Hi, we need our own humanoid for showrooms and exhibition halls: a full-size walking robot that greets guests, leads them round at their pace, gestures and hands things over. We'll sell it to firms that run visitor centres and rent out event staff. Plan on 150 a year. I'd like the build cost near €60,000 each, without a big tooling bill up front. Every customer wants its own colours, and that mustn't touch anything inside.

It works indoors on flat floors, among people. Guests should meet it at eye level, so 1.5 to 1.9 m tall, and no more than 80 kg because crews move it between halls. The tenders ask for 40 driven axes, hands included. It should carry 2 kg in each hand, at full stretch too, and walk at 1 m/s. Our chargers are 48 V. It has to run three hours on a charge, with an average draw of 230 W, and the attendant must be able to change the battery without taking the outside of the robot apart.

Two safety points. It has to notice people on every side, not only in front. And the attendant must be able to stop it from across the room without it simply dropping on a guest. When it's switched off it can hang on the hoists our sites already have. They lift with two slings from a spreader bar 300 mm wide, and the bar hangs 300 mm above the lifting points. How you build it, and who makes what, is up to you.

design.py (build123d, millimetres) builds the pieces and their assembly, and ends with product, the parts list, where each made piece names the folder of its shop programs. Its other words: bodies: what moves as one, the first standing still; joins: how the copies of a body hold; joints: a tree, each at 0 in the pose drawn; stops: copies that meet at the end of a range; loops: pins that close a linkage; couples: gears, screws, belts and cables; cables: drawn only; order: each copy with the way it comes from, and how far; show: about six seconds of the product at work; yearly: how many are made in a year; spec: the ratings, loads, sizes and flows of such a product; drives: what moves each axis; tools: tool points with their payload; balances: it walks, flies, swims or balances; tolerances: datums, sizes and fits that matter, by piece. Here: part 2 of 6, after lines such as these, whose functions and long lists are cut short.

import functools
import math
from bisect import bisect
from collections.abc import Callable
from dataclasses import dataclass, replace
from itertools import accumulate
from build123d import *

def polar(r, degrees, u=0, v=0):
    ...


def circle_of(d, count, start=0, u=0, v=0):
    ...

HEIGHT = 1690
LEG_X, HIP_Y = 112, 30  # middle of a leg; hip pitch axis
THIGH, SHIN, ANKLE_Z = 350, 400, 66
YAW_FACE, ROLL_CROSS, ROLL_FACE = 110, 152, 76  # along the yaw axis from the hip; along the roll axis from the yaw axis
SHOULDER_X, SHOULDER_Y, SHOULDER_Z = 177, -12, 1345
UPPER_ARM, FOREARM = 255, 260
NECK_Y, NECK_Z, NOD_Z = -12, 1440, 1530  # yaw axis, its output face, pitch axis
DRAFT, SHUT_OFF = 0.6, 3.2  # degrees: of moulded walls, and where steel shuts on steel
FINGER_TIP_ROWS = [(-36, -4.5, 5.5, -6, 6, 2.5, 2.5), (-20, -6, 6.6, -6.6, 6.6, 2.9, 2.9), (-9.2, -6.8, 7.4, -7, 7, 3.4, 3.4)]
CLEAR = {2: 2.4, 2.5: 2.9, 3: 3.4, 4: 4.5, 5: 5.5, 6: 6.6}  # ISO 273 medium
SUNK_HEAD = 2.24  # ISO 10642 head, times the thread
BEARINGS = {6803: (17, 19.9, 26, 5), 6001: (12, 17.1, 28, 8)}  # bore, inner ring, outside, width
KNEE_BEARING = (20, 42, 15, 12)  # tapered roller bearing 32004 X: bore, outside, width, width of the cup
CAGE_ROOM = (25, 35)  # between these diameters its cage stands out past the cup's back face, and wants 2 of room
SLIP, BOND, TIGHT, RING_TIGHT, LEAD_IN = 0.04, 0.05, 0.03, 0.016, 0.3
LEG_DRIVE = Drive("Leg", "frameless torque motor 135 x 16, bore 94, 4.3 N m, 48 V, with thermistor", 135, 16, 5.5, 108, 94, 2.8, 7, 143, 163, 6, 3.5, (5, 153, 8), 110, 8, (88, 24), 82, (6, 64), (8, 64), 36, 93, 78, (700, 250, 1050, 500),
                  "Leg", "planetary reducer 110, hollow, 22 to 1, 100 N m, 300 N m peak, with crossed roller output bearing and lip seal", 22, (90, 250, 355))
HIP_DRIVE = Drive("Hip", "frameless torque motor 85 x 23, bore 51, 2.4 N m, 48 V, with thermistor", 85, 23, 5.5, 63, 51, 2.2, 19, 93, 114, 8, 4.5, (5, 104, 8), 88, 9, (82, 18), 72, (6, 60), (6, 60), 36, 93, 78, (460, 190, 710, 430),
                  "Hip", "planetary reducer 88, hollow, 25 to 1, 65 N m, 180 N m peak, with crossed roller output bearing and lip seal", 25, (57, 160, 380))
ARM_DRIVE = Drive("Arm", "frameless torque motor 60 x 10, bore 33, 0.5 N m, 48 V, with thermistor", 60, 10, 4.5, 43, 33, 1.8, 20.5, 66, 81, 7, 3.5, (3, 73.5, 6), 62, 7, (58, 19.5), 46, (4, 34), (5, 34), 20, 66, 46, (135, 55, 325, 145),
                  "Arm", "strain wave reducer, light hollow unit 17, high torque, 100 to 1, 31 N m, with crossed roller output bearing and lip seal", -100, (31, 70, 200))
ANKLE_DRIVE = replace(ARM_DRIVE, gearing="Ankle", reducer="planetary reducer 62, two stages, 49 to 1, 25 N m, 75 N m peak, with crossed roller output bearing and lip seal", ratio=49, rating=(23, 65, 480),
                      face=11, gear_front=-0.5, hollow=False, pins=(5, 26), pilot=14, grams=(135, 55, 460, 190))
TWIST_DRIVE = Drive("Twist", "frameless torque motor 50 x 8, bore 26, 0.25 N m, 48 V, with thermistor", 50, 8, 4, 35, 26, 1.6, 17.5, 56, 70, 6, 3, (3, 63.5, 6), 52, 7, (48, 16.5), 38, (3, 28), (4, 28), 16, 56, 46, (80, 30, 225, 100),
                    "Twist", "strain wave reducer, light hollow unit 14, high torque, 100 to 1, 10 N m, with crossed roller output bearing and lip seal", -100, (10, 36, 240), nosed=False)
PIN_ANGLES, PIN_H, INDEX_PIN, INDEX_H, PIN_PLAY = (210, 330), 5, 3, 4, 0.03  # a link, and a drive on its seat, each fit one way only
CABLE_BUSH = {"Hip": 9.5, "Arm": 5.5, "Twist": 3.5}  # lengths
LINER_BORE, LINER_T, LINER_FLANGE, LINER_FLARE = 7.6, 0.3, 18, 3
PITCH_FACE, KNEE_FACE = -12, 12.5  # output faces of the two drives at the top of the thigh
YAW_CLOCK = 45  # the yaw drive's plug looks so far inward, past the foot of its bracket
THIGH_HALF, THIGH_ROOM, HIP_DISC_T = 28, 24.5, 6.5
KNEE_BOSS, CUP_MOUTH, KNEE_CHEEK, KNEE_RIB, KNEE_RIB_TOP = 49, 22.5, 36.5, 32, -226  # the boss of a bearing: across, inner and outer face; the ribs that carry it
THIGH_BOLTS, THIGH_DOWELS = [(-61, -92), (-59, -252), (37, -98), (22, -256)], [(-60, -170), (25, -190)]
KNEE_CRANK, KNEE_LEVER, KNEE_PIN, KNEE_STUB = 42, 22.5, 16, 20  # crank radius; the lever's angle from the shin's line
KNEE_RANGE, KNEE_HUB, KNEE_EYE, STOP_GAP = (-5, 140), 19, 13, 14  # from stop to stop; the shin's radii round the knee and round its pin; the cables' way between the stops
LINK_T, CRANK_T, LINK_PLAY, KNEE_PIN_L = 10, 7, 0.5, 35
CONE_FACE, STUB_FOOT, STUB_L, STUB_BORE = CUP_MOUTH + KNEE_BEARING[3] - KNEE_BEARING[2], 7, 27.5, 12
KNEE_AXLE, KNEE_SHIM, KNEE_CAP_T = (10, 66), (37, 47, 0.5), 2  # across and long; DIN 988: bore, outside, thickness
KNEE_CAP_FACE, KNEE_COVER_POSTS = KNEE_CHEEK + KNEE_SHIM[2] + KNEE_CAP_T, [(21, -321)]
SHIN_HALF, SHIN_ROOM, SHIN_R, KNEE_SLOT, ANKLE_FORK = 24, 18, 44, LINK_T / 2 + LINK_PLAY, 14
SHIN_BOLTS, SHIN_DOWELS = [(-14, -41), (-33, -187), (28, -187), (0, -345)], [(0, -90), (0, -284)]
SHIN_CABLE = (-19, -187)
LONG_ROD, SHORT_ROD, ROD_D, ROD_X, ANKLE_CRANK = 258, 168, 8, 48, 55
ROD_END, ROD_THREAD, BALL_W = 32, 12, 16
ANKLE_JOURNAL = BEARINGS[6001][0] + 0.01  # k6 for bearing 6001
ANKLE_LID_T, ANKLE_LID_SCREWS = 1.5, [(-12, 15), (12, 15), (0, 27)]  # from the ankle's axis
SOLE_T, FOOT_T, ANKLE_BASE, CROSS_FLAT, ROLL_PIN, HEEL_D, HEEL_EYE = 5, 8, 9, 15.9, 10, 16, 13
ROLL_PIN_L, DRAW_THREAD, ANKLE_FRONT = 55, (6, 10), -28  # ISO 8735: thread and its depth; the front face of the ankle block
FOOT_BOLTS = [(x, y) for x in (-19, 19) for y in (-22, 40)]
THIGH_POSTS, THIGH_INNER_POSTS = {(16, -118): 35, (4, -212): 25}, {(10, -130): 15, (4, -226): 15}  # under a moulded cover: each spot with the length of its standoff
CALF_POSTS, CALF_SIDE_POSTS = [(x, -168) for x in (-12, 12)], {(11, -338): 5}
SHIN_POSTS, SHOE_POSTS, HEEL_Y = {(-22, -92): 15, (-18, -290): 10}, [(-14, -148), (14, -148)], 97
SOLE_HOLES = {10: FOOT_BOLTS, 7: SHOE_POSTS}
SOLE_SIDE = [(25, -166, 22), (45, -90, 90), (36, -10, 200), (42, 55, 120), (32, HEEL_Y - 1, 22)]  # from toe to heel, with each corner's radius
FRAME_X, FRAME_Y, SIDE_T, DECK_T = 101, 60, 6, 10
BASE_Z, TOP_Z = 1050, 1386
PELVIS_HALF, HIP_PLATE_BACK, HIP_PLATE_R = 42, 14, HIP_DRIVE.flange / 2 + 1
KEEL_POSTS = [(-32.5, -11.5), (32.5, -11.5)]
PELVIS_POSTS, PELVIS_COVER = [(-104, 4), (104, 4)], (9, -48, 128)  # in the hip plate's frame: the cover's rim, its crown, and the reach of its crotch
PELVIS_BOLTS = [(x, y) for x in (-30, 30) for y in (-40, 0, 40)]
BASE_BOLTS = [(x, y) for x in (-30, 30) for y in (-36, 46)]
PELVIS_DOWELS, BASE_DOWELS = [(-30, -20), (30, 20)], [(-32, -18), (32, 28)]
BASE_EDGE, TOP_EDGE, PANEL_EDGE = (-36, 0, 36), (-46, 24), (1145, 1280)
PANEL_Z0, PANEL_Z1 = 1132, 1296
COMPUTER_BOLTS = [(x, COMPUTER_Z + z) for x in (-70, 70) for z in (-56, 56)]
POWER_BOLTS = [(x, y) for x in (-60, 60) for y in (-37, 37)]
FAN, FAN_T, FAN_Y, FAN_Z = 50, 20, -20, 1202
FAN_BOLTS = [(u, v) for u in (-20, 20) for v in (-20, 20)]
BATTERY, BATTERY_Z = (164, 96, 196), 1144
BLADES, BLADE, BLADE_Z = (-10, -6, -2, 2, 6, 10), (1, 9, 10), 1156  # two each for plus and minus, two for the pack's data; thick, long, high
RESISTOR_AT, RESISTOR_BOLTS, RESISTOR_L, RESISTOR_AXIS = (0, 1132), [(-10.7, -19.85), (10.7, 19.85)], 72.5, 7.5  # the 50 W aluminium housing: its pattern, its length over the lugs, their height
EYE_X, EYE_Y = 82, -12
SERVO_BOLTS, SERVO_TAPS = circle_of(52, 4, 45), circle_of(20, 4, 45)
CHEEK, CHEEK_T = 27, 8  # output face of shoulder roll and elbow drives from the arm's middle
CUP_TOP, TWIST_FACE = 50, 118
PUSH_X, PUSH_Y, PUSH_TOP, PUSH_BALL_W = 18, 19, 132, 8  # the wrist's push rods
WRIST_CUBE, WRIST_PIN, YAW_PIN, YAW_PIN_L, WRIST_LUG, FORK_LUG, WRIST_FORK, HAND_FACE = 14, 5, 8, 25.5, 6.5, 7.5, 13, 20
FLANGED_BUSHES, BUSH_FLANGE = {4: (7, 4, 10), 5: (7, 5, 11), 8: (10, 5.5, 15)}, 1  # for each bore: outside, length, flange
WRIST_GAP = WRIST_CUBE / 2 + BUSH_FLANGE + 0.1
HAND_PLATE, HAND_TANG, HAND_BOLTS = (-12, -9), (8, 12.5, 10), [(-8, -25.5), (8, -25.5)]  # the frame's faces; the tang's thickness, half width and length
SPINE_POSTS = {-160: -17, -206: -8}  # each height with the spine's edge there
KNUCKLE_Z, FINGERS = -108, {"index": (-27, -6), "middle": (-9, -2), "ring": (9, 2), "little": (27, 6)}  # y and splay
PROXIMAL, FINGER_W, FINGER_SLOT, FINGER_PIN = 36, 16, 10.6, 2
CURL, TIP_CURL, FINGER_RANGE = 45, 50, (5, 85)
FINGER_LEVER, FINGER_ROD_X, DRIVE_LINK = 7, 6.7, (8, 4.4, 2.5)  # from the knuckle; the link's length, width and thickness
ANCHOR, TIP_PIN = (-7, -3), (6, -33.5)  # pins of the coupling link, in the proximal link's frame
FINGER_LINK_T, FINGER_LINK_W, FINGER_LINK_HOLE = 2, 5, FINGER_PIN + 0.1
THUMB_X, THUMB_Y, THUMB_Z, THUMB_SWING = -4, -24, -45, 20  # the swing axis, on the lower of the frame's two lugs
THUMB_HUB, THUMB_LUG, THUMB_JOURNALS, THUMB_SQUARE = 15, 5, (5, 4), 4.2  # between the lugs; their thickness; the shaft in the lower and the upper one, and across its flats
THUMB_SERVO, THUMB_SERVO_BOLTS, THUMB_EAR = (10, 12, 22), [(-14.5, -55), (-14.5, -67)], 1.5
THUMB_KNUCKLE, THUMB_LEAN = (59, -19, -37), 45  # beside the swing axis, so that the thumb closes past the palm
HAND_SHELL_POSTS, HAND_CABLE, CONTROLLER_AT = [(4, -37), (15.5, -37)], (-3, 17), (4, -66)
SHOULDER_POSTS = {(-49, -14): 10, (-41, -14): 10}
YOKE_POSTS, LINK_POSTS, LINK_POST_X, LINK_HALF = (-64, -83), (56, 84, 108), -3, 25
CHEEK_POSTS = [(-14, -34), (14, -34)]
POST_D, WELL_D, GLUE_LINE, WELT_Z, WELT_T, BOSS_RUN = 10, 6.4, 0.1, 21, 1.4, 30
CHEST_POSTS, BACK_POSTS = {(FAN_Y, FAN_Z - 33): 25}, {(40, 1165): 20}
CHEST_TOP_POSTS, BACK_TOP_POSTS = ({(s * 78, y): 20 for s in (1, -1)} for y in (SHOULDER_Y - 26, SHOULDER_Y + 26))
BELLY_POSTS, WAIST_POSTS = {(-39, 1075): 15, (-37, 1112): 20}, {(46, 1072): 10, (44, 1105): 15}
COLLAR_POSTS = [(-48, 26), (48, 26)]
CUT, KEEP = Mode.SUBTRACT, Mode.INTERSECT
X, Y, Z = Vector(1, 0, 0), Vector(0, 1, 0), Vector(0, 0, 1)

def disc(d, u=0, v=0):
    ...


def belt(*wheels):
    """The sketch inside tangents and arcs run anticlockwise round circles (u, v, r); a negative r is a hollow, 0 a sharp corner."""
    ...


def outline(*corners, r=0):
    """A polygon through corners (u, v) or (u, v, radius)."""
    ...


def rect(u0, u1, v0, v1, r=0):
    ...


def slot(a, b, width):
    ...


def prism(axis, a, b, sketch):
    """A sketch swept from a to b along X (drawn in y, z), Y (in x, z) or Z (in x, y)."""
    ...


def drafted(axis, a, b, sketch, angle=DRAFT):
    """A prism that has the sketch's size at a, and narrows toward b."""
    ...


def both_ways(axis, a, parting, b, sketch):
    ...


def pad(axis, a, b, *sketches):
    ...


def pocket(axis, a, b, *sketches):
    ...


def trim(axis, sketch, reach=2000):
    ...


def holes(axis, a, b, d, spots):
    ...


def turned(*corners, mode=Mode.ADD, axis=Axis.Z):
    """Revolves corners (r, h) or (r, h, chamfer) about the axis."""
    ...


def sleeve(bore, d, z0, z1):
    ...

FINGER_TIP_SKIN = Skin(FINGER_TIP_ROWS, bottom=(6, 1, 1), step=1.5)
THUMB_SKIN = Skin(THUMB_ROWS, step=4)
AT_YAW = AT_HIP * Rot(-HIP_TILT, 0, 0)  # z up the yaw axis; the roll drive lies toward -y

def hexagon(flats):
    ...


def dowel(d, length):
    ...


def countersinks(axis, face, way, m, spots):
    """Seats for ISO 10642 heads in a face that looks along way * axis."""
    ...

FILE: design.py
def cable_bush(d):
    """Lines the bore of a link where the leads leave a drive. They turn freely in its rounded web, so that their twist spreads from lid to next plug."""
    r, length = d.pilot / 2, CABLE_BUSH[d.size]
    with BuildPart() as bush:
        revolve(Plane.XZ * outline((LINER_BORE / 2 - 0.3, 0.3), (LINER_BORE / 2, 0), (r, 0), (r, length), (r - 1, length), (r - 2, length / 2), (LINER_BORE / 2 - 0.3, length / 2, length / 3)), Axis.Z)
    return bush.part


def pilot_bore(axis, mouth, end, d, u=0, v=0):
    """A bore with a lead-in at its mouth."""
    at, depth = (mouth, u, v) if axis.X else (u, mouth, v) if axis.Y else (u, v, mouth), abs(end - mouth)
    turned((0, 0), (d / 2 + LEAD_IN, 0), (d / 2, LEAD_IN), (d / 2, depth), (0, depth), mode=CUT, axis=Axis(at, axis * (end - mouth)))


def pin_holes(d, axis, a, b, u=0, v=0, turn=0):
    """Blind in a link that is thicker than 12."""
    end = b if abs(b - a) <= 12 else a + math.copysign(PIN_H + 2, b - a)
    holes(axis, a, end, d.pins[0] + PIN_PLAY, [polar(d.pins[1] / 2, angle + turn, u, v) for angle in PIN_ANGLES])


def index_hole(d, axis, a, b, u=0, v=0, angle=90):
    """Far from the pilot it is drilled 0.2 over the pin, which still clocks the drive within 0.1 degrees."""
    holes(axis, a, b, INDEX_PIN + (0.2 if d.large else PIN_PLAY), [polar(d.bolts[1] / 2, angle, u, v)])


def output_seat(d, axis, a, b, u=0, v=0, turn=0):
    """Pilot bore, screw holes and pin holes of a link that is bolted to a drive's output."""
    pilot_bore(axis, a, b, d.pilot + SLIP, u, v)
    holes(axis, a, b, CLEAR[d.taps[0]], circle_of(d.taps[1], 6, turn, u, v))
    pin_holes(d, axis, a, b, u, v, turn)


def case_seat(d, axis, a, b, u=0, v=0, angle=90):
    """Pilot bore, tapped holes and index hole of a plate that carries a drive."""
    pilot_bore(axis, a, b, d.nose + SLIP, u, v)
    holes(axis, a, b, d.bolts[0], [(u + p, v + q) for p, q in d.flange_spots])
    index_hole(d, axis, a, b, u, v, angle)


def angle_bracket(driver, carried, reach, middle, foot, half, rib, rib_h):
    """A ring for the carried drive, in that drive's frame, and a foot at y = reach for the output of the driver."""
    ring, t, under, root = carried.flange / 2, carried.face - 1, reach - foot, 4.5
    toe = math.sqrt((ring + 1.5) ** 2 - (half - rib) ** 2)
    low, high = middle - half, max(middle + half, t) if middle > 0 else t
    with BuildPart() as bracket:
        waist = math.sqrt((ring + 12) ** 2 - (half + 12) ** 2) + 0.1
        pad(Z, 0, t, belt((0, 0, ring), (half + 12, waist, -12), (half, reach, 0), (-half, reach, 0), (-half - 12, waist, -12)))
        corner = half - 2
        pad(Y, under, reach, outline((-half, low, min(corner, -rib_h - low)), (half, low, min(corner, -rib_h - low)), (half, high, corner * (high > t)), (-half, high, corner * (high > t))))
        pad(Z, -rib_h, 0, outline((-half, reach), (-half, toe), (rib - half, toe, 1.5), (rib - half, under, root), (half - rib, under, root), (half - rib, toe, 1.5), (half, toe), (half, reach)))
        case_seat(carried, Z, 0, t)
        output_seat(driver, Y, reach, under, 0, middle)
    return bracket.part


# ---------------------------------------------------------------- pelvis and hips
AT_HIP_PLATE = Pos(-LEG_X, 0, 0) * AT_YAW * Pos(0, -ROLL_FACE - HIP_DRIVE.face, ROLL_CROSS) * Rot(-90, 0, 0)


def make_hip_plate():
    front = HIP_DRIVE.face - 1
    with BuildPart() as plate:
        pad(Z, -HIP_PLATE_BACK, front, slot((-LEG_X, 0), (LEG_X, 0), 2 * HIP_PLATE_R))
        pocket(Z, -HIP_PLATE_BACK, 0, *(disc(2 * HIP_PLATE_R, s * LEG_X) + rect(s * (LEG_X - 22), s * 2 * LEG_X, -70, 70) for s in (1, -1)))
        pocket(Z, -HIP_PLATE_BACK, front, rect(-16, 16, -34, 34, 12))
        holes(Z, front - 9, front, 3, KEEL_POSTS)
        for s in (1, -1):
            case_seat(HIP_DRIVE, Z, 0, front, s * LEG_X, angle=90 + s * 90)
        holes(Z, -HIP_PLATE_BACK, front, CLEAR[6], PELVIS_BOLTS)
        holes(Z, 0, front, 11, PELVIS_BOLTS)
        holes(Z, -HIP_PLATE_BACK, front, 5 + PIN_PLAY, PELVIS_DOWELS)
        for s in (1, -1):
            holes(Y, s * HIP_PLATE_R, s * (HIP_PLATE_R - 9), 3, PELVIS_POSTS)
    return plate.part


def make_pelvis_block():
    on_plate = lambda y, z=0: tuple((AT_HIP_PLATE * Pos(0, y, z - HIP_PLATE_BACK)).position)[1:]
    with BuildPart() as block:
        pad(X, -PELVIS_HALF, PELVIS_HALF, outline(on_plate(52), on_plate(-52), (60, BASE_Z), (-48, BASE_Z), (-48, BASE_Z - 22), on_plate(52, -20), r=3))
        pocket(X, -PELVIS_HALF, PELVIS_HALF, outline(on_plate(42, -19), on_plate(-44, -19), (64, BASE_Z - 19), (-41, BASE_Z - 19), r=11))
        holes(Z, BASE_Z - 15, BASE_Z, 6, BASE_BOLTS)
        add([AT_HIP_PLATE * prism(Z, -HIP_PLATE_BACK - 15, 0, disc(6, *spot)) for spot in PELVIS_BOLTS], mode=CUT)
        holes(Z, BASE_Z - 10, BASE_Z, 5 - 0.02, BASE_DOWELS)
        add([AT_HIP_PLATE * prism(Z, -HIP_PLATE_BACK - 10, 0, disc(5 - 0.02, *spot)) for spot in PELVIS_DOWELS], mode=CUT)
    return block.part


def make_hip_roll_bracket():
    """Its two ribs run on as a collar right round the yaw drive's flange, and widen toward the foot."""
    half, foot, rib_h, middle = 46, 12, 16, YAW_FACE + HIP_DRIVE.face - ROLL_CROSS
    ring, t, under = HIP_DRIVE.flange / 2, HIP_DRIVE.face - 1, ROLL_FACE - foot
    with BuildPart() as bracket:
        pad(Z, -rib_h, t, belt((0, 3, ring + 6.5), (half, ROLL_FACE, 0), (-half, ROLL_FACE, 0)))
        pocket(Z, -rib_h, 0, disc(2 * ring + 1), rect(-31, 31, 0, under, 10.5))
        pad(Y, under, ROLL_FACE, outline((-half, middle - half, half - 2), (half, middle - half, half - 2), (half, t), (-half, t)))
        case_seat(HIP_DRIVE, Z, 0, t, angle=90 + YAW_CLOCK)
        index_hole(HIP_DRIVE, Z, 0, t, angle=90 - YAW_CLOCK)  # for the other leg
        output_seat(HIP_DRIVE, Y, ROLL_FACE, under, 0, middle)
    return bracket.part


def make_hip_yaw_bracket():
    """Its two ribs run on round the pitch drive's flange, past the first screws."""
    half, foot, rib_h, middle = 42, 13, 17, LEG_DRIVE.face - PITCH_FACE
    ring, t, under = LEG_DRIVE.flange / 2, LEG_DRIVE.face - 1, YAW_FACE - foot
    x, y = polar(ring + 5.5, 48)
    with BuildPart() as bracket:
        pad(Z, 0, t, belt((0, 0, ring), (x, y, 6), (half, YAW_FACE, 0), (-half, YAW_FACE, 0), (-x, y, 6)))
        pad(Z, -rib_h, 0, belt((x, y, 6), (half, YAW_FACE, 0), (-half, YAW_FACE, 0), (-x, y, 6)))
        pocket(Z, -rib_h, 0, disc(2 * ring + 3), rect(-25, 25, 0, under, 4.5))
        pad(Y, under, YAW_FACE, outline((-half, middle - half), (half, middle - half), (half, middle + half, half - 2), (-half, middle + half, half - 2)))
        case_seat(LEG_DRIVE, Z, 0, t)
        output_seat(HIP_DRIVE, Y, YAW_FACE, under, 0, middle)
        holes(Z, 0, t, 11, [(0, 88)])
    return bracket.part


# ---------------------------------------------------------------- thigh and knee
def knee_stop():
    """The corners of the wedge on each cheek. The shin's back lands on its rear face, the flank of the shin's lever on its front one."""
    straight, folded = KNEE_RANGE[0] + KNEE_LEVER + math.degrees(math.asin((KNEE_HUB - KNEE_EYE) / KNEE_CRANK)), KNEE_RANGE[1]
    on_flank = lambda look, along: polar(along, look + 90, *polar(KNEE_HUB, look, 0, -THIGH))
    tip = on_flank(straight, KNEE_HUB * math.tan(math.radians(folded - straight) / 2))
    return (*on_flank(folded, -52), 7), (*tip, 2), (*on_flank(straight, 47), 4)


def thigh_half(s):
    """The channel that both halves share: s is 1 for the outer, -1 for the inner."""
    ring, (_, seat, _, width) = LEG_DRIVE.flange / 2, KNEE_BEARING
    side = belt((0, 0, ring), (-108, -105, -40), (-55, -256, 10), (0, -THIGH, 29), (132, -185, -100))
    room = outline((-54, -ring - 7), (-54, -104), (-63, -114), (-62, -150), (-54, -158), (-54, -182), (-62, -190), (-61, -232), (-53, -240), (-53, -266, 3), (-90, -266), (-90, -400), (60, -400), (60, -230, 0),
                   *knee_stop(), (14, -286), (14, -246), (26, -234), (27, -212), (18, -202), (18, -178), (29, -166), (38, -122), (27, -108), (27, -ring - 7), r=7)
    pad(X, 0, s * KNEE_RIB, side)
    pocket(X, s * THIGH_HALF, s * KNEE_RIB, outline((-120, 120), (-120, KNEE_RIB_TOP), (-48, KNEE_RIB_TOP), (-48, -264), (-10, -320), (14, -320), (14, KNEE_RIB_TOP), (120, KNEE_RIB_TOP), (120, 120), r=11))
    pocket(X, 0, s * THIGH_ROOM, room)
    pocket(X, 0, s * STOP_GAP / 2, rect(-20, 60, -THIGH, -266))
    pad(X, s * CUP_MOUTH, s * KNEE_CHEEK, disc(KNEE_BOSS, 0, -THIGH))
    pilot_bore(X, s * CUP_MOUTH, s * (CUP_MOUTH + width), seat - RING_TIGHT, 0, -THIGH)
    pocket(X, 0, s * KNEE_CHEEK, disc(KNEE_SHIM[0], 0, -THIGH), slot((-22, -140), (-20, -225), 34))


@functools.cache
def make_left_inner_thigh():
    disc_face = PITCH_FACE + HIP_DISC_T
    with BuildPart() as half:
        thigh_half(-1)
        pocket(X, -THIGH_HALF, PITCH_FACE, disc(LEG_DRIVE.flange + 10) + rect(45, 120, -160, 0))
        pocket(X, disc_face, 0, disc(116) + rect(-54, 20, -100, 0))
        pilot_bore(X, PITCH_FACE, 0, LEG_DRIVE.pilot + SLIP)
        countersinks(X, disc_face, 1, 6, LEG_DRIVE.output_spots)
        pin_holes(LEG_DRIVE, X, PITCH_FACE, 0)
        holes(X, -14, 0, 5, THIGH_BOLTS)
        holes(X, -10, 0, 5 - 0.02, THIGH_DOWELS)
        holes(X, -THIGH_HALF, -THIGH_ROOM, 3, THIGH_INNER_POSTS)
    return half.part


@functools.cache
def make_left_outer_thigh():
    seat = KNEE_FACE + LEG_DRIVE.face
    with BuildPart() as half:
        thigh_half(1)
        pocket(X, seat, THIGH_HALF, disc(LEG_DRIVE.flange + 6))
        pocket(X, 0, KNEE_FACE + 1, disc(116) + rect(-54, 20, -100, 0))
        case_seat(LEG_DRIVE, X, seat, 0, angle=-90)
        holes(X, 0, THIGH_HALF, CLEAR[5], THIGH_BOLTS)
        holes(X, 10, KNEE_RIB, 9.5, THIGH_BOLTS)
        holes(X, 0, 10, 5 + 0.02, THIGH_DOWELS)
        holes(X, THIGH_ROOM, THIGH_HALF, 3, THIGH_POSTS)
        holes(X, THIGH_ROOM, KNEE_RIB, 3, KNEE_COVER_POSTS)
    return half.part


def crank_pin_profile():
    r, top = (KNEE_PIN - SLIP) / 2, CRANK_T + LINK_PLAY + LINK_T
    return [(r, CRANK_T), (r, top - 0.6), (r - 0.35, top)]


def make_knee_crank(to_grind=0):
    """In the knee drive's frame, from its output face; the pin lies between two screws. It passes through the drive's seat in the thigh."""
    (r, foot), _, (_, top) = pin = crank_pin_profile()
    with BuildPart() as crank:
        pad(Z, 0, CRANK_T, belt((0, 0, 41), (0, KNEE_CRANK, 12)))
        turned((0, foot), *([(r + to_grind, foot), (r + to_grind, top)] if to_grind else pin), (0, top), axis=Axis((0, KNEE_CRANK, 0), Z))
        pilot_bore(Z, 0, CRANK_T, LEG_DRIVE.pilot + SLIP)
        countersinks(Z, CRANK_T, 1, 6, LEG_DRIVE.output_spots)
        pin_holes(LEG_DRIVE, Z, 0, CRANK_T)
    return crank.part


def knee_link_outline():
    """Widest in the middle, against buckling. Its back is hollow where it passes the cable liner on the hip's axis and the knee's axle."""
    return belt((0, 0, KNEE_EYE), (-40, -26, -30), (-40, 26 - THIGH, -30), (0, -THIGH, KNEE_EYE), (35, 26 - THIGH, -30), (0, -THIGH / 2, 11), (35, -26, -30))


def make_knee_link():
    with BuildPart() as link:
        pad(X, -LINK_T / 2, LINK_T / 2, knee_link_outline())
        holes(X, -LINK_T, LINK_T, KNEE_PIN + 2, [(0, 0), (0, -THIGH)])
    return link.part


def make_knee_stub():
    with BuildPart() as stub:
        turned((STUB_BORE / 2, 0), (KNEE_STUB / 2 + 0.005, 0, 0.8), (KNEE_STUB / 2 + 0.005, STUB_L, 0.8), (STUB_BORE / 2, STUB_L))
    return stub.part


def make_knee_axle():
    """It passes freely through both stubs, and ties the thigh's cheeks against the thrust of the tapered rollers."""
    d, length = KNEE_AXLE
    half = [(d / 2, length / 2, LEAD_IN), (3, length / 2), (3, length / 2 - 14), (0, length / 2 - 14)]
    with BuildPart() as axle:
        turned(*half, *((r, -z, *rest) for r, z, *rest in half[::-1]))
    return axle.part


def knee_cap_profile():
    (bore, outside, _), hub, spigot, head = KNEE_SHIM, KNEE_AXLE[1] / 2 - KNEE_CAP_FACE, -KNEE_CAP_T - 1.5, SUNK_HEAD * 3
    return [(head, 0), (outside / 2, 0, 0.5), (outside / 2, -KNEE_CAP_T), (bore / 2 - 0.05, -KNEE_CAP_T), (bore / 2 - 0.05, spigot, LEAD_IN), (KNEE_AXLE[0] / 2, spigot), (KNEE_AXLE[0] / 2, hub),
            (CLEAR[6] / 2, hub), (CLEAR[6] / 2, CLEAR[6] / 2 - head)]


def make_knee_axle_cap():
    """Its outer face is z = 0. It is screwed hard on the axle's end; the shim under its rim sets the bearings from outside."""
    with BuildPart() as cap:
        turned(*knee_cap_profile())
        add(sleeve(*CAGE_ROOM, -KNEE_CAP_FACE, -KNEE_CAP_T), mode=CUT)  # a groove for the cage of the 32004 X
    return cap.part


def make_knee_bearing_cone():
    """With its rollers; its back face is z = 0."""
    bore, _, width, cup = KNEE_BEARING
    with BuildPart() as cone:
        turned((bore / 2, 0, 0.6), (14.5, 0), (19.45, width - cup), (16.45, width), (bore / 2, width))
    return cone.part


def make_knee_bearing_cup():
    _, outside, width, cup = KNEE_BEARING
    with BuildPart() as ring:
        turned((19.5, width - cup), (outside / 2, width - cup), (outside / 2, width, 0.6), (16.5, width))
    return ring.part


# ---------------------------------------------------------------- shin and ankle
def shin_half(s, carried, passing):
    """s is 1 for the outer half. It carries the ankle drive at one height, and the other drive's cap and the nose of its lid pass through it."""
    upper, lower, (_, _, seat, width) = LONG_ROD - SHIN, SHORT_ROD - SHIN, BEARINGS[6001]
    lever = polar(KNEE_CRANK, 90 + KNEE_LEVER)
    pad(X, 0, s * SHIN_HALF, belt((*lever, KNEE_EYE), (0, upper, SHIN_R), (0, lower, SHIN_R), (0, -SHIN, 17.5), (0, lower, SHIN_R), (0, upper, SHIN_R), (KNEE_HUB + 40, -70, -40), (0, 0, KNEE_HUB)))
    pocket(X, s * CONE_FACE, s * SHIN_HALF, disc(KNEE_BOSS + 2))
    pocket(X, 0, s * KNEE_SLOT, rect(-60, 60, -30, 70), rect(-2, 30, -62, 0))
    pocket(X, 0, s * ANKLE_FORK, rect(-60, 60, -SHIN - 30, 42 - SHIN))
    pocket(X, 0, s * SHIN_ROOM, *(disc(ARM_DRIVE.flange + 2, 0, z) for z in (upper, lower)), rect(-30, 14, -81, -52, 7), rect(-24, 24, -336, -293, 7))
    pilot_bore(X, s * ANKLE_FORK, s * (ANKLE_FORK + width), seat - RING_TIGHT, 0, -SHIN)
    pocket(X, 0, s * SHIN_HALF, disc(seat - 4, 0, -SHIN), belt((0, passing, ARM_DRIVE.drum / 2 + 1), (0, passing + 17, 20)), disc(18, 3, -68), disc(9, *SHIN_CABLE))
    case_seat(ARM_DRIVE, X, s * SHIN_ROOM, s * SHIN_HALF, 0, carried)
    pilot_bore(X, s * CONE_FACE, s * STUB_FOOT, KNEE_STUB - TIGHT)
    holes(X, 0, s * STUB_FOOT, STUB_BORE, [(0, 0)])
    holes(X, 0, s * (KNEE_PIN_L / 2 + 0.5), KNEE_PIN + s * 0.02, [lever])
    holes(X, 0, s * 10, 5 + s * 0.02, SHIN_DOWELS)
    holes(X, s * ANKLE_FORK, s * SHIN_HALF, 3, [(y, z - SHIN) for y, z in ANKLE_LID_SCREWS])
    holes(Y, SHIN_R - 8, SHIN_R, 3, [(x, z) for x, z in CALF_POSTS if s * x > 0])
    holes(X, s * (SHIN_HALF - 9), s * SHIN_HALF, 3, [*SHIN_POSTS, *CALF_SIDE_POSTS])


@functools.cache
def make_left_inner_shin():
    with BuildPart() as half:
        shin_half(-1, LONG_ROD - SHIN, SHORT_ROD - SHIN)
        holes(X, -14, 0, 5, SHIN_BOLTS)
    return half.part


@functools.cache
def make_left_outer_shin():
    with BuildPart() as half:
        shin_half(1, SHORT_ROD - SHIN, LONG_ROD - SHIN)
        y, z = SHIN_DOWELS[1]
        pocket(X, 0, 10, slot((y, z - 0.5), (y, z + 0.5), 5.02))  # the second dowel only stops turning
        holes(X, 0, SHIN_HALF, CLEAR[5], SHIN_BOLTS)
        holes(X, 10, SHIN_HALF, 9.5, SHIN_BOLTS)
    return half.part


def ankle_lid_outline():
    left, right, top = ANKLE_LID_SCREWS
    return Face(belt((0, 0, 16), (*right, 5), (*top, 5), (*left, 5)).outer_wire(), [disc(CLEAR[3], *spot).outer_wire() for spot in ANKLE_LID_SCREWS])


def make_ankle_bearing_lid():
    with BuildPart() as lid:
        pad(Z, 0, ANKLE_LID_T, ankle_lid_outline())
    return lid.part


CRANK_BOSS = ROD_X - BALL_W / 2 - SHIN_ROOM - ANKLE_DRIVE.face


def make_ankle_crank():
    """From the drive's output face, with its arm along y and a lobe round each screw."""
    lobes = [wheel for k in range(2, 8) for wheel in ((*polar(17, 60 * k), 6), (*polar(22, 60 * k + 30), -4.5))][:-1]
    with BuildPart() as crank:
        pad(Z, 0, CRANK_BOSS, belt(*lobes, (14, 28, -6), (0, ANKLE_CRANK, 7.5), (-14, 28, -6)))
        pocket(Z, CRANK_BOSS - 3, CRANK_BOSS, rect(-40, 40, -40, 80) - disc(12, 0, ANKLE_CRANK))
        output_seat(ANKLE_DRIVE, Z, 0, CRANK_BOSS)
        holes(Z, 0, CRANK_BOSS, 6, [(0, ANKLE_CRANK)])
    return crank.part


def ankle_rod(centres):
    with BuildPart() as rod:
        with BuildSketch():
            Circle(ROD_D / 2)
        extrude(amount=centres - 2 * (ROD_END - ROD_THREAD))
    return rod.part


def ball_eye(ball, width, d):
    pad(Z, -width / 2, width / 2, disc(d))
    add(Solid.make_sphere(ball / 2 + 0.04), mode=CUT)


def necked_ball(d, neck, bore, width):
    with BuildPart() as ball:
        Sphere(d / 2)
        Cylinder(neck / 2, width)
        Box(2 * d, 2 * d, width, mode=KEEP)
        Cylinder(bore / 2 + 0.02, width, mode=CUT)
    return ball.part


def make_rod_end():
    """The bolt runs along z, the shank along y."""
    with BuildPart() as end:
        pad(Y, 13, ROD_END, disc(12))
        pad(Y, ROD_END - 5, ROD_END, hexagon(13))
        pad(Y, 9, 13, rect(-4.5, 4.5, -3.4, 3.4))
        holes(Y, ROD_END - 16, ROD_END, ROD_D, [(0, 0)])
        ball_eye(16, 7, 22)
    return end.part


def cross_profile(to_grind=0):
    journal, (_, _, _, width) = ANKLE_JOURNAL / 2 + to_grind, BEARINGS[6001]
    half = [(19, ANKLE_FORK - 2, 2), (8, ANKLE_FORK - 2), (8, ANKLE_FORK), (journal, ANKLE_FORK), (journal, ANKLE_FORK + width, 0.5), (0, ANKLE_FORK + width)]
    return half + [(r, -z, *rest) for r, z, *rest in half[::-1]]


def make_ankle_cross(to_grind=0):
    """Pitch journals along z, roll bore along x."""
    with BuildPart() as cross:
        turned(*cross_profile(to_grind))
        trim(Z, rect(-CROSS_FLAT, CROSS_FLAT, -30, 30))
        holes(X, -20, 20, ROLL_PIN + 2, [(0, 0)])
    return cross.part


def make_ankle_bush():
    with BuildPart() as bush:
        turned((ROLL_PIN / 2 + 0.02, -8), (ROLL_PIN / 2 + 1, -8), (ROLL_PIN / 2 + 1, 0), (9, 0), (9, 1), (ROLL_PIN / 2 + 0.02, 1))
    return bush.part


def make_ankle_roll_pin():
    """A screw in its front end draws it out; its flat lets the air out of the blind hole."""
    m, depth = DRAW_THREAD
    with BuildPart() as pin:
        add(dowel(ROLL_PIN, ROLL_PIN_L))
        holes(Z, 0, depth, m, [(0, 0)])
        trim(Z, rect(-ROLL_PIN, ROLL_PIN / 2 - 0.1, -ROLL_PIN, ROLL_PIN))  # it lies sideways, out of the load
    return pin.part


def make_ankle_block():
    floor, top, gap, heel = SOLE_T + FOOT_T, ANKLE_Z + 10, CROSS_FLAT + 1.1, ANKLE_CRANK + HEEL_EYE
    with BuildPart() as block:
        pad(X, -10, 10, outline((ANKLE_FRONT, floor), (heel, floor), (heel, ANKLE_Z + HEEL_EYE + 1, HEEL_EYE - 1), (gap, top, 1), (gap, ANKLE_Z - 27, 7), (-gap, ANKLE_Z - 27, 7), (-gap, top, 1), (ANKLE_FRONT, top, 3)))
        pad(Z, floor, floor + ANKLE_BASE, rect(-26, 26, ANKLE_FRONT, heel))
        pocket(X, -10, 10, rect(28, 55, floor + 15, ANKLE_Z - 14, 7))
        holes(Y, ANKLE_FRONT, ANKLE_FRONT + ROLL_PIN_L + 0.5, ROLL_PIN - 0.02, [(0, ANKLE_Z)])  # its floor stops the pin
        holes(X, -10, 10, HEEL_D, [(ANKLE_CRANK, ANKLE_Z)])
        holes(Z, floor, floor + ANKLE_BASE, 5, FOOT_BOLTS)
    return block.part


def tapped_shaft(d, seat, tip, length, m):
    with BuildPart() as shaft:
        half = [((d + TIGHT) / 2, seat / 2, LEAD_IN), (tip / 2, seat / 2), (tip / 2, length / 2), (m / 2, length / 2), (m / 2, length / 2 - 3 * m), (0, length / 2 - 3 * m)]
        turned(*half, *((r, -z, *rest) for r, z, *rest in half[::-1]))
    return shaft.part


def make_heel_shaft():
    """Of one diameter from ball to ball; the cones at its ends let the rod ends lean."""
    end = ROD_X - BALL_W / 2
    half = [((HEEL_D + TIGHT) / 2, end - 8), (5, end), (3, end), (3, end - 14), (0, end - 14)]
    with BuildPart() as shaft:
        turned(*half, *((r, -z) for r, z in half[::-1]))
    return shaft.part


def make_foot_plate():
    """Solid from the ankle block to the ball of the foot, and pocketed only at the toe."""
    with BuildPart() as plate:
        pad(Z, SOLE_T, SOLE_T + FOOT_T, outline(*mirrored_corners((23, -160, 16), (41, -90, 90), (33, -10, 200), (37, 55, 100), (24, HEEL_Y, 18))))
        pocket(Z, SOLE_T + 3, SOLE_T + FOOT_T, outline(*mirrored_corners((20, -130, 10), (30, -90, 10))))
        holes(Z, 0, 20, CLEAR[5], FOOT_BOLTS)
        holes(Z, SOLE_T, SOLE_T + FOOT_T - 2.8, 9.5, FOOT_BOLTS)
        holes(Z, 0, 20, CLEAR[3], SHOE_POSTS)
        holes(Z, SOLE_T, SOLE_T + FOOT_T - 3, 6.5, SHOE_POSTS)
        holes(Y, HEEL_Y - 9, HEEL_Y, 3, [(0, SOLE_T + FOOT_T / 2)])
    return plate.part


def make_sole():
    """With a hole under each screw of the foot plate."""
    with BuildPart() as sole:
        pad(Z, 0, SOLE_T, outline(*mirrored_corners(*SOLE_SIDE)))
        for d, spots in SOLE_HOLES.items():
            holes(Z, 0, SOLE_T, d, spots)
    return sole.part


# ---------------------------------------------------------------- arm
def make_shoulder_bracket():
    with BuildPart() as bracket:
        add(angle_bracket(ARM_DRIVE, ARM_DRIVE, reach=SHOULDER_X - FRAME_X - ARM_DRIVE.face, middle=ARM_DRIVE.face - CHEEK, foot=8, half=25, rib=3.5, rib_h=16))
        holes(X, -25, 25, 3, [(-x, ARM_DRIVE.face - CHEEK - y) for x, y in SHOULDER_POSTS])
    return bracket.part

def make_upper_arm_link():
    with BuildPart() as link:
        add(angle_bracket(TWIST_DRIVE, ARM_DRIVE, reach=UPPER_ARM - TWIST_FACE, middle=ARM_DRIVE.face - CHEEK, foot=6, half=LINK_HALF, rib=3.5, rib_h=22))
        holes(X, -LINK_HALF, LINK_HALF, 3, [(y, ARM_DRIVE.face - CHEEK - LINK_POST_X) for y in LINK_POSTS])
        holes(Z, 0, ARM_DRIVE.face, 3, [(0, y) for y in LINK_POSTS[1:]])
    return link.part


def make_arm_yoke():
    """A cheek at -y for the output of the shoulder roll or elbow drive, and a cup for a twist drive."""
    mouth, r = TWIST_DRIVE.face + TWIST_DRIVE.flange_t + TWIST_DRIVE.lip - TWIST_FACE, TWIST_DRIVE.flange / 2
    with BuildPart() as yoke:
        pad(Z, mouth, -CUP_TOP, disc(2 * r))
        pad(Z, -CUP_TOP - 8, -CUP_TOP, belt((0, 0, r), (-23, -r, 0), (23, -r, 0)))
        pad(Y, -CHEEK - CHEEK_T, -CHEEK, belt((0, 0, 23), (-23, -CUP_TOP, 0), (23, -CUP_TOP, 0)))
        pocket(Z, mouth, -CUP_TOP - 4, disc(TWIST_DRIVE.drum + 0.2))
        pocket(Z, mouth, -CUP_TOP - 8, rect(-r, r, -r, 0.5 - r))
        pocket(Y, -r, -20, slot((0, -CUP_TOP + 10), (0, -CUP_TOP - 8), 11), slot((-5.5, -CUP_TOP - 11.5), (5.5, -CUP_TOP - 11.5), 11))
        holes(Z, mouth, mouth + 10, 3, TWIST_DRIVE.flange_spots)
        index_hole(TWIST_DRIVE, Z, mouth, mouth + INDEX_H + 2, angle=-90)
        output_seat(ARM_DRIVE, Y, -CHEEK, -r)
        holes(Y, 0, r, 3, [(0, z) for z in YOKE_POSTS])
        holes(X, -r, r, 3, [(0, z) for z in YOKE_POSTS])
        holes(Y, -r, -CHEEK, 3, CHEEK_POSTS)
    return yoke.part


def make_forearm_spine():
    top, (upper, lower) = -TWIST_FACE - 6, SPINE_POSTS.values()
    with BuildPart() as spine:
        pad(Z, top, -TWIST_FACE, disc(50))
        pad(Y, -4, 4, outline((upper, top, 3.2), (-22, top), (-22, top + 1), (24, top + 1), (24, -150, 20), (18, -216, 6), (WRIST_LUG, 26 - FOREARM, 3.5), (WRIST_LUG, 20 - FOREARM), (-WRIST_LUG, 20 - FOREARM), (-WRIST_LUG, 28 - FOREARM, 12),
                              (lower, -216, 12), (lower, -198, 12), (upper, -167, 12)))
        pad(Y, -WRIST_FORK, WRIST_FORK, belt((0, -FOREARM, WRIST_LUG), (WRIST_LUG, 26 - FOREARM, 0), (-WRIST_LUG, 26 - FOREARM, 0)))
        pocket(X, -10, 10, rect(-WRIST_GAP, WRIST_GAP, -FOREARM - 20, 18 - FOREARM, 3.5))
        pocket(Y, -4, 4, slot((4, -174), (4, -186), 14))
        holes(Y, -WRIST_FORK, WRIST_FORK, FLANGED_BUSHES[WRIST_PIN][0], [(0, -FOREARM)])
        holes(Y, -4, 4, 7, [(PUSH_X, -PUSH_TOP)])
        output_seat(TWIST_DRIVE, Z, -TWIST_FACE, top, turn=90)
        holes(Z, top, top - 4, TWIST_DRIVE.pilot + SLIP, [(0, 0)])
        pocket(Y, -4, 4, rect(-6.5, 6.5, top - 24, top, 3.5))
        for z, edge in SPINE_POSTS.items():
            holes(X, edge, edge + 9, 3, [(0, z)])
    return spine.part


def make_wrist_cross():
    with BuildPart() as cross:
        Box(WRIST_CUBE, WRIST_CUBE, WRIST_CUBE)
        holes(X, -10, 10, YAW_PIN + 0.02, [(0, 0)])
        holes(Y, -10, 10, WRIST_PIN - 0.02, [(0, 0)])
    return cross.part


def yaw_pin_profile():
    r = (YAW_PIN - 0.01) / 2
    return [(0, WRIST_FORK - YAW_PIN_L), (r, WRIST_FORK - YAW_PIN_L, 0.5), (r, WRIST_FORK, 0.5), (0, WRIST_FORK)]


def make_wrist_yaw_pin():
    """It runs right through the cross, and the long pin through both."""
    with BuildPart() as pin:
        turned(*yaw_pin_profile())
        holes(Y, -YAW_PIN, YAW_PIN, WRIST_PIN + PIN_PLAY, [(0, 0)])
    return pin.part


def make_wrist_fork():
    """Its tang carries the hand's frame."""
    floor, face, (thick, half, length) = 5 - HAND_FACE, HAND_PLATE[1], HAND_TANG
    with BuildPart() as fork:
        pad(Y, -10, 10, outline((-WRIST_FORK, 9), (-WRIST_FORK, -HAND_FACE), (WRIST_FORK, -HAND_FACE, 3), (WRIST_FORK, -12, 6), (PUSH_X + 6, -3, 6), (PUSH_X + 6, 5, 5), (WRIST_FORK, 9)))
        trim(X, slot((0, 0), (0, -2 * HAND_FACE), 2 * FORK_LUG))
        pocket(Y, -10, 10, rect(-WRIST_GAP, WRIST_GAP, floor, 20, 3.5))
        pad(X, face, face + thick, rect(-FORK_LUG, FORK_LUG, -HAND_FACE - 1, -HAND_FACE), rect(-half, half, -HAND_FACE - length, -HAND_FACE - 1))
        holes(X, -WRIST_FORK, WRIST_FORK + 0.3, FLANGED_BUSHES[YAW_PIN][0], [(0, 0)])
        holes(Y, -10, 10, 7, [(PUSH_X, 0)])
        holes(X, face, face + thick, 3, HAND_BOLTS)
    return fork.part


def make_wrist_shaft():
    return tapped_shaft(7, 2 * FORK_LUG, 5.5, 2 * PUSH_Y - PUSH_BALL_W, 3)


def make_wrist_actuator():
    """From its upper eye; the rod leaves along y."""
    with BuildPart() as case:
        pad(Y, 10, 64, disc(18))
        pad(Y, 64, 86, disc(16))
        pad(Y, 5, 10, rect(-3, 3, -1.7, 1.7))
        holes(Y, 30, 86, 5.08, [(0, 0)])
        ball_eye(9, 3.6, 13)
    return case.part


def make_wrist_push_rod():
    with BuildPart() as rod:
        pad(Y, -72, -9, disc(5))
        pad(Y, -9, -5, rect(-1.7, 1.7, -1.7, 1.7))
        ball_eye(9, 3.6, 13)
    return rod.part


# ---------------------------------------------------------------- hand; a finger's frame has its knuckle on y and its back toward +x
AT_PROXIMAL = Rot(0, CURL, 0)
AT_DISTAL = AT_PROXIMAL * Pos(0, 0, -PROXIMAL) * Rot(0, TIP_CURL, 0)
AT_THUMB = Pos(*THUMB_KNUCKLE) * Rot(0, -THUMB_LEAN, 0)
PIN_TIGHT, PIN_FREE, TONGUE, LINK_GAP = FINGER_PIN - 0.05, FINGER_PIN + 0.2, FINGER_SLOT / 2 - 0.3, 1.3
FINGER_YOKE, FINGER_SCREW_Z, FINGER_PEGS = (20, 23), 17, [(-5.5, 21.5), (5.5, 21.5)]  # on the base: the wall that holds the actuator, its screw and its pegs
ACTUATOR_D, ACTUATOR_NECK, ACTUATOR_FACE, ACTUATOR_END = 11, 8, 18, 58
BULKHEAD = (-23.5, -26)  # of the proximal link; its mould parts at the first face
FINGER_PLACES = {name: Pos(0, y, KNUCKLE_Z) * Rot(splay, 0, 0) for name, (y, splay) in FINGERS.items()}
THUMB_NECK, THUMB_LEAD = (21, THUMB_KNUCKLE[1]), (-1, -8, 9)  # the far end of the base's neck; where the leads leave it


def seen(place, spot):
    p = (place * Pos(spot[0], 0, spot[1])).position
    return p.X, p.Z


def clevis_z(curl):
    """The height of the push rod's pin over the knuckle."""
    x, z = polar(FINGER_LEVER, CURL - curl)
    return z + math.sqrt(DRIVE_LINK[0] ** 2 - (FINGER_ROD_X - x) ** 2)


def on_fingers(*spots):
    """Spots (y, z) of a finger's base, for all four in the hand's frame."""
    return [tuple((place * Pos(0, *spot)).position)[1:] for place in FINGER_PLACES.values() for spot in spots]


FINGER_SCREWS = on_fingers((0, FINGER_SCREW_Z))
PALM_SCREWS = FINGER_SCREWS + HAND_SHELL_POSTS


def make_finger_base(drilled=True):
    """Two cheeks for the knuckle, and a forked wall for the actuator's neck."""
    anchor, foot, (z0, z1) = seen(AT_PROXIMAL, ANCHOR), HAND_PLATE[1], FINGER_YOKE
    with BuildPart() as base:
        add(both_ways(X, foot - 2, 0, 5, (rect(-TONGUE, TONGUE, -6, z0 + 1) - slot((0, -10), (0, 12.5), 2 * LINK_GAP)).face()))
        trim(Y, (belt((0, 0, 3.8), (*anchor, 2.8)) + rect(foot, 0.9, 2, z1)).face())
        add(both_ways(X, foot, 0, FINGER_ROD_X + 2.3, rect(-7.5, 7.5, z0, z1)))
        pad(X, foot - 2, foot, *(disc(2, *spot) for spot in FINGER_PEGS))
        pocket(Z, z0 - 1, z1 + 1, slot((FINGER_ROD_X, 0), (20, 0), ACTUATOR_NECK + BOND))
        holes(X, foot, 1, 2.3, [(0, FINGER_SCREW_Z)])
        if drilled:
            holes(Y, -6, 6, PIN_FREE, [(0, 0)])
            holes(Y, -6, 6, PIN_TIGHT, [anchor])
    return base.part


def make_finger_proximal(drilled=True):
    """A tube with a pair of cheeks at each end; the coupling link passes a window in its bulkhead."""
    lever, (near, far), half = seen(AT_PROXIMAL.inverse(), (FINGER_LEVER, 0)), BULKHEAD, FINGER_W / 2 + 0.25
    with BuildPart() as link:
        add(both_ways(Z, 10, near, -PROXIMAL - 10, rect(-8.8, 8.8, -half, half, 4)))
        trim(Y, belt((0, 0, 7.8), (-8.3, near, 0), (0, -PROXIMAL, 8), (8.3, near, 0), (*lever, 3)))
        room = prism(Y, -10, 10, outline((-15, 14), (-15, -13), (-6.1, -13), (-5.9, far), (5.9, far), (6.2, 2), (15, 2), (15, 14)))
        add(drafted(Z, near, 12, rect(-14, 14, 0.25 - FINGER_SLOT / 2, FINGER_SLOT / 2 - 0.25), -DRAFT) & room, mode=CUT)
        add(drafted(Z, far, -PROXIMAL - 12, rect(-14, 14, 0.1 - FINGER_SLOT / 2, FINGER_SLOT / 2 - 0.1), -DRAFT), mode=CUT)
        pocket(Z, far, near, rect(-3.4, 5.8, -1.5, 1.5))
        if drilled:
            holes(Y, -10, 10, PIN_TIGHT, [(0, 0), (0, -PROXIMAL), lever])
            holes(Y, -10, 10, PIN_FREE, [TIP_PIN])  # the tip's pin goes in through here
    return link.part


def make_finger_tip(drilled=True):
    """A thimble with two cheeks."""
    pin, rim, core = seen(AT_DISTAL.inverse() * AT_PROXIMAL, TIP_PIN), FINGER_TIP_ROWS[-1][0], 2.8
    with BuildPart() as tip:
        add([drafted(Z, rim, 12, rect(-8, 8, s * core, s * (TONGUE + 0.1))) for s in (1, -1)])
        trim(Y, belt((0, 0, 4), (-4.6, rim - 1, 0), (5.4, rim - 1, 0), (*pin, 2.6)))
        add(FINGER_TIP_SKIN.body())
        add(drafted(Z, rim, -32, rect(-3.2, 3.8, -2.6, 2.6, 1.5), 2 * DRAFT), mode=CUT)
        if drilled:
            holes(Y, -6, 6, PIN_FREE, [(0, 0)])
            holes(Y, -6, 6, PIN_TIGHT, [pin])
    return tip.part


def make_finger_link():
    with BuildPart() as link:
        pad(Y, -FINGER_LINK_T / 2, FINGER_LINK_T / 2, slot(ANCHOR, TIP_PIN, FINGER_LINK_W))
        holes(Y, -FINGER_LINK_T, FINGER_LINK_T, FINGER_LINK_HOLE, [ANCHOR, TIP_PIN])
    return link.part


def drive_link_pins():
    return (FINGER_LEVER, 0), (FINGER_ROD_X, clevis_z(CURL))


def make_finger_drive_link():
    """From the push rod to the proximal link: its eyes turn on steel pins, under 22 MPa at the most."""
    _, width, thick = DRIVE_LINK
    with BuildPart() as link:
        pad(Y, -thick / 2, thick / 2, slot(*drive_link_pins(), width))
        holes(Y, -thick, thick, FINGER_PIN + PIN_PLAY, drive_link_pins())
    return link.part


def make_finger_actuator():
    r, neck, (z0, z1) = ACTUATOR_D / 2, ACTUATOR_NECK / 2, FINGER_YOKE
    with BuildPart() as case:
        turned((2.04, ACTUATOR_FACE), (r, ACTUATOR_FACE), (r, z0), (neck, z0), (neck, z1), (r, z1), (r, ACTUATOR_END), (0, ACTUATOR_END), (0, 40), (2.04, 40))
    return case.part


def make_finger_push_rod():
    """From the pin of its clevis."""
    _, width, thick = DRIVE_LINK
    with BuildPart() as rod:
        pad(Y, -3, 3, belt((0, 0, width / 2), (width / 2, 4, 0), (-width / 2, 4, 0)))
        pad(Z, 4, 26, disc(4))
        pocket(Y, -thick / 2 - 0.1, thick / 2 + 0.1, rect(-3, 3, -3, width / 2 + 0.3))
        holes(Y, -3, 3, FINGER_PIN + BOND, [(0, 0)])
    return rod.part


def thumb_square(corners):
    half = THUMB_SQUARE / 2
    return disc(corners) & rect(-half, half, -half, half)


@functools.cache
def make_left_thumb_base():
    """About the swing axis, from the frame's lower lug. The actuator's leads run through its neck."""
    foot, low, high, shaft = HAND_PLATE[1], BUSH_FLANGE + 0.2, THUMB_HUB - BUSH_FLANGE - 0.2, THUMB_JOURNALS[0]
    rooms = [prism(Z, 0, FINGER_YOKE[1] + 0.2, rect(foot, 9.3, -7.8, 7.8)), prism(Z, 0, ACTUATOR_END + 4, disc(ACTUATOR_D + 0.6, FINGER_ROD_X)),
             *(prism(X, foot - 2.3, foot, slot(peg, (peg[0], 0), 2.2)) for peg in FINGER_PEGS),
             prism(X, -20, foot, disc(CLEAR[3], 0, FINGER_SCREW_Z)), prism(X, -20, foot - 3.5, disc(WELL_D, 0, FINGER_SCREW_Z))]
    end = (AT_THUMB * Pos(FINGER_ROD_X, 0, ACTUATOR_END + 2)).position
    with BuildPart() as base:
        pad(Z, low, high, belt((0, 0, 6.5), (*THUMB_NECK, 8)))
        fillet(base.edges().filter_by(Plane.XY), 1.5)
        add(AT_THUMB * THUMB_SKIN.body())
        add([AT_THUMB * room for room in rooms], mode=CUT)
        add(Solid.make_cylinder(2.4, 32, Plane(end, z_dir=Vector(THUMB_LEAD) - end)), mode=CUT)
        pocket(Z, 0, THUMB_HUB, thumb_square(shaft - 0.05))
        pocket(Z, 0, high - 3, thumb_square(shaft + 0.1))  # the square drives, and the frame's lugs keep the hub; a short tight land takes up the play
    return base.part


@functools.cache
def make_left_thumb_servo():
    """In the hand's frame."""
    (thick, wide, long), top, foot = THUMB_SERVO, THUMB_Z - THUMB_LUG, HAND_PLATE[1]
    with BuildPart() as case:
        pad(Z, top - long, top, rect(foot, foot + thick, THUMB_Y - wide / 2, THUMB_Y + wide / 2, 2))
        pad(X, foot, foot + THUMB_EAR, rect(THUMB_Y, THUMB_SERVO_BOLTS[0][0] + 2.5, top - long + 2, top - 2, 2))
        holes(X, foot, foot + THUMB_EAR, CLEAR[2], THUMB_SERVO_BOLTS)
        holes(Z, top - 6, top, THUMB_JOURNALS[0] + 0.08, [(THUMB_X, THUMB_Y)])
    return case.part


def make_thumb_servo_shaft():
    (lower, upper), shoulder = THUMB_JOURNALS, THUMB_HUB - BUSH_FLANGE - 0.2
    with BuildPart() as shaft:
        pad(Z, -THUMB_LUG - 5.9, BUSH_FLANGE + 0.2, disc(lower))
        pad(Z, BUSH_FLANGE + 0.2, shoulder, thumb_square(lower))
        pad(Z, shoulder, THUMB_HUB + 3, disc(upper))
    return shaft.part


@functools.cache
def make_left_hand_frame():
    """A plate from the wrist to the fingers, with two lugs for the thumb and a bay between them for its swing."""
    (under, face), end, upper = HAND_PLATE, KNUCKLE_Z + 10, THUMB_Z + THUMB_HUB
    with BuildPart() as frame:
        pad(X, under, face, outline((-FORK_LUG, -HAND_FACE), (FORK_LUG, -HAND_FACE), (17, -25, 6), (22, -50, 20), (29, -84, 10), (29, end, 3), (-29, end, 3), (-29, -84, 10), (-22, -70, 10), (-22, THUMB_Z),
                                    (-5.5, THUMB_Z, 3.5), (-5.5, upper, 3.5), (-22, upper), (-22, upper + THUMB_LUG), (-14, upper + THUMB_LUG)))
        pad(X, face, THUMB_X + 5.2, *(rect(THUMB_Y - 5.2, -14, z, z + THUMB_LUG) for z in (THUMB_Z - THUMB_LUG, upper)))
        holes(Z, THUMB_Z - THUMB_LUG, upper + THUMB_LUG, FLANGED_BUSHES[THUMB_JOURNALS[0]][0], [(THUMB_X, THUMB_Y)])
        holes(X, under, face, CLEAR[3], PALM_SCREWS + HAND_BOLTS)
        holes(X, under, face, 2.1, on_fingers(*FINGER_PEGS))
        holes(X, under, face, 2, THUMB_SERVO_BOLTS)
    return frame.part


# ---------------------------------------------------------------- torso frame and what it carries
PANEL_T = 8
IMU_AT, RADIO_AT, SPEAKER_AT = (-42, 1190), (42, 1190), (0, 1250)
EARS = (-21, 21)  # screws of the small sensor boxes
CAMERA_Z = 1030
REAR_CAMERA_Z, REAR_LENS_Y, REAR_LENS_D = 1078, 100, 14  # the fisheye's axis, the crown of its lens, its barrel
LIDAR_Y, LIDAR_D, LIDAR_TOP, LIDAR_WINDOW = -80, 44, 1402, (1391, 1398)
BATTERY_BOLTS = [(x, BATTERY_Z + 140) for x in (-BATTERY[0] / 2 + 8, BATTERY[0] / 2 - 8)]
# No plug fits a socket of another duty. Across, deep, and high with the plug:
SOCKETS = {"Main socket": (21, 10.5, 28), "Power socket": (16, 8.2, 24), "Arm socket": (10.2, 5.2, 16), "Resistor socket": (7.9, 8.5, 17),
           "Vision socket": (6.7, 7.4, 18), "Neck socket": (9.7, 7.4, 18), "Stop socket": (12.7, 7.4, 18), "Motion socket": (21.7, 7.4, 18)}
SOCKET_PINS = {"Main socket": (10.9, 6), "Power socket": (7.2, 4.5), "Arm socket": (5, 2.7), "Resistor socket": (3.96, 1.7)}  # pitch and hole of XT90, XT60, XT30 and JST VH
POWER_PLUGS = {"battery": ("Main socket", 0, 32), "left leg": ("Power socket", 45, 32), "right leg": ("Power socket", -45, 32), "left arm": ("Arm socket", 22, 32), "right arm": ("Arm socket", -22, 32),
               "vision computer": ("Vision socket", 44, -32), "motion computer": ("Motion socket", -44, -32), "stop receiver": ("Stop socket", 22, -32), "neck": ("Neck socket", -22, -32),
               "brake resistor": ("Resistor socket", 0, -33)}
BUS_PLUGS = {"left leg": (57, 22), "right leg": (-57, 22), "left arm": (32, 22), "right arm": (-32, 22)}
FUSE_Y, FUSE_PEG = 16, 2.4  # the middle of the limbs' fuse holders; the peg of an ATO holder


def make_torso_side():
    a, b = -SIDE_T / 2, SIDE_T / 2
    with BuildPart() as plate:
        pad(X, a, b, outline((-FRAME_Y, BASE_Z), (FRAME_Y, BASE_Z), (FRAME_Y, PANEL_Z1 + 6, 20), (36, 1340, 20), (36, TOP_Z + DECK_T, 8), (-FRAME_Y, TOP_Z + DECK_T, 10), r=3))
        for face in (a, b):
            case_seat(ARM_DRIVE, X, face, -face, SHOULDER_Y, SHOULDER_Z, angle=-90)
        pocket(X, a, b, disc(FAN - 4, FAN_Y, FAN_Z), rect(-28, 30, 1074, 1108, 10), rect(14, 42, 1180, 1250, 10), rect(-42, 4, 1252, 1290, 10))
        holes(X, a, b, CLEAR[5], [(y, BASE_Z + DECK_T / 2) for y in BASE_EDGE] + [(y, TOP_Z + DECK_T / 2) for y in TOP_EDGE])
        holes(X, a, b, CLEAR[4], [(s * (FRAME_Y - PANEL_T / 2), z) for s in (1, -1) for z in PANEL_EDGE])
        holes(X, a, b, 3, [*((FAN_Y + u, FAN_Z + v) for u, v in FAN_BOLTS), *CHEST_POSTS, *BACK_POSTS, *BELLY_POSTS, *WAIST_POSTS])
        holes(X, a, b, 3, [(RESISTOR_AT[0] + v, RESISTOR_AT[1] + u) for u, v in RESISTOR_BOLTS])
    return plate.part


def edge_taps(m, spots):
    for s in (1, -1):
        holes(X, s * (FRAME_X - 3 * m), s * FRAME_X, m, spots)


def make_torso_base():
    with BuildPart() as plate:
        pad(Z, BASE_Z, BASE_Z + DECK_T, rect(-FRAME_X, FRAME_X, -FRAME_Y, FRAME_Y))
        pocket(Z, BASE_Z, TOP_Z, *(rect(s * 68, s * 84, -26, 50, 7) for s in (1, -1)), rect(-22, 22, -24, 34, 10))
        holes(Z, BASE_Z, TOP_Z, CLEAR[6], BASE_BOLTS)
        holes(Z, BASE_Z + 6, TOP_Z, 11, BASE_BOLTS)
        holes(Z, BASE_Z, TOP_Z, 5 + PIN_PLAY, BASE_DOWELS)
        holes(Z, BASE_Z, TOP_Z, 3, POWER_BOLTS)
        edge_taps(5, [(y, BASE_Z + DECK_T / 2) for y in BASE_EDGE])
        for s in (1, -1):
            holes(Y, s * FRAME_Y, s * (FRAME_Y - 9), 3, [(x, BASE_Z + DECK_T / 2) for x in EARS])
    return plate.part


def make_torso_top():
    with BuildPart() as plate:
        pad(Z, TOP_Z, TOP_Z + DECK_T, rect(-FRAME_X, FRAME_X, -54, 36))
        pocket(Z, TOP_Z, HEIGHT, *(rect(s * 36, s * 70, -40, 14, 10) for s in (1, -1)))
        holes(Z, TOP_Z, HEIGHT, 3, [*((x, NECK_Y + y) for x, y in SERVO_BOLTS), *COLLAR_POSTS, *CHEST_TOP_POSTS, *BACK_TOP_POSTS])
        holes(Z, TOP_Z, HEIGHT, 8, [(s * EYE_X, EYE_Y) for s in (1, -1)])
        edge_taps(5, [(y, TOP_Z + DECK_T / 2) for y in TOP_EDGE])
        holes(Y, -54, -45, 3, [(s * 28, TOP_Z + DECK_T / 2) for s in (1, -1)])
    return plate.part


def panel(s):
    """A cross panel of the frame that carries a computer: in front for s = -1."""
    inner, outer = s * (FRAME_Y - PANEL_T), s * FRAME_Y
    pad(Y, inner, outer, rect(-FRAME_X, FRAME_X, PANEL_Z0, PANEL_Z1))
    holes(Y, inner, outer, CLEAR[4], COMPUTER_BOLTS)
    holes(Y, inner + s * 3.5, outer, 8.2, COMPUTER_BOLTS)
    edge_taps(4, [((inner + outer) / 2, z) for z in PANEL_EDGE])


def make_front_panel():
    with BuildPart() as plate:
        panel(-1)
        pocket(Y, -FRAME_Y, 0, rect(-58, 58, 1144, 1168, 10), *(rect(s * 32, s * 88, 1214, 1260, 10) for s in (1, -1)), disc(24 + 0.1, *SPEAKER_AT))
        holes(Y, -FRAME_Y, 0, 3, [(x + u, z) for x, z in (IMU_AT, RADIO_AT) for u in EARS])
    return plate.part


def make_battery_cradle():
    half = BATTERY[0] / 2 + 0.3
    with BuildPart() as cradle:
        panel(1)
        pad(Y, FRAME_Y, FRAME_Y + 16, outline((-half - 4, 1230), (-half - 4, PANEL_Z0), (half + 4, PANEL_Z0), (half + 4, 1230), (half, 1230, 2), (half, BATTERY_Z, 7), (-half, BATTERY_Z, 7), (-half, 1230, 2)))
        pocket(Y, 0, FRAME_Y, rect(-58, 58, 1180, 1278, 12))
        holes(Y, FRAME_Y - PANEL_T, FRAME_Y, 5, BATTERY_BOLTS)
        pocket(Y, 0, 100, rect(-14, 14, PANEL_Z0 - 9, BLADE_Z + 11, 3.5))
        holes(Z, PANEL_Z0, PANEL_Z0 + 9, 3, [(x, FRAME_Y + 7) for x in EARS])
    return cradle.part


def make_battery_socket():
    """Its blades point the way the pack comes in."""
    thick, length, high = BLADE
    blade = outline((FRAME_Y, BLADE_Z - high / 2), (FRAME_Y + length, BLADE_Z - high / 2, 2), (FRAME_Y + length, BLADE_Z + high / 2, 2), (FRAME_Y, BLADE_Z + high / 2))
    with BuildPart() as socket:
        pad(Z, PANEL_Z0 - 4, PANEL_Z0, rect(-26, 26, FRAME_Y - 4, FRAME_Y + 14, 3))
        pad(Z, PANEL_Z0 - 12, BLADE_Z + 8, rect(-13, 13, FRAME_Y - 7.5, FRAME_Y, 1))
        for x in BLADES:
            pad(X, x - thick / 2, x + thick / 2, blade)
        holes(Z, PANEL_Z0 - 4, PANEL_Z0, CLEAR[3], [(x, FRAME_Y + 7) for x in EARS])
    return socket.part
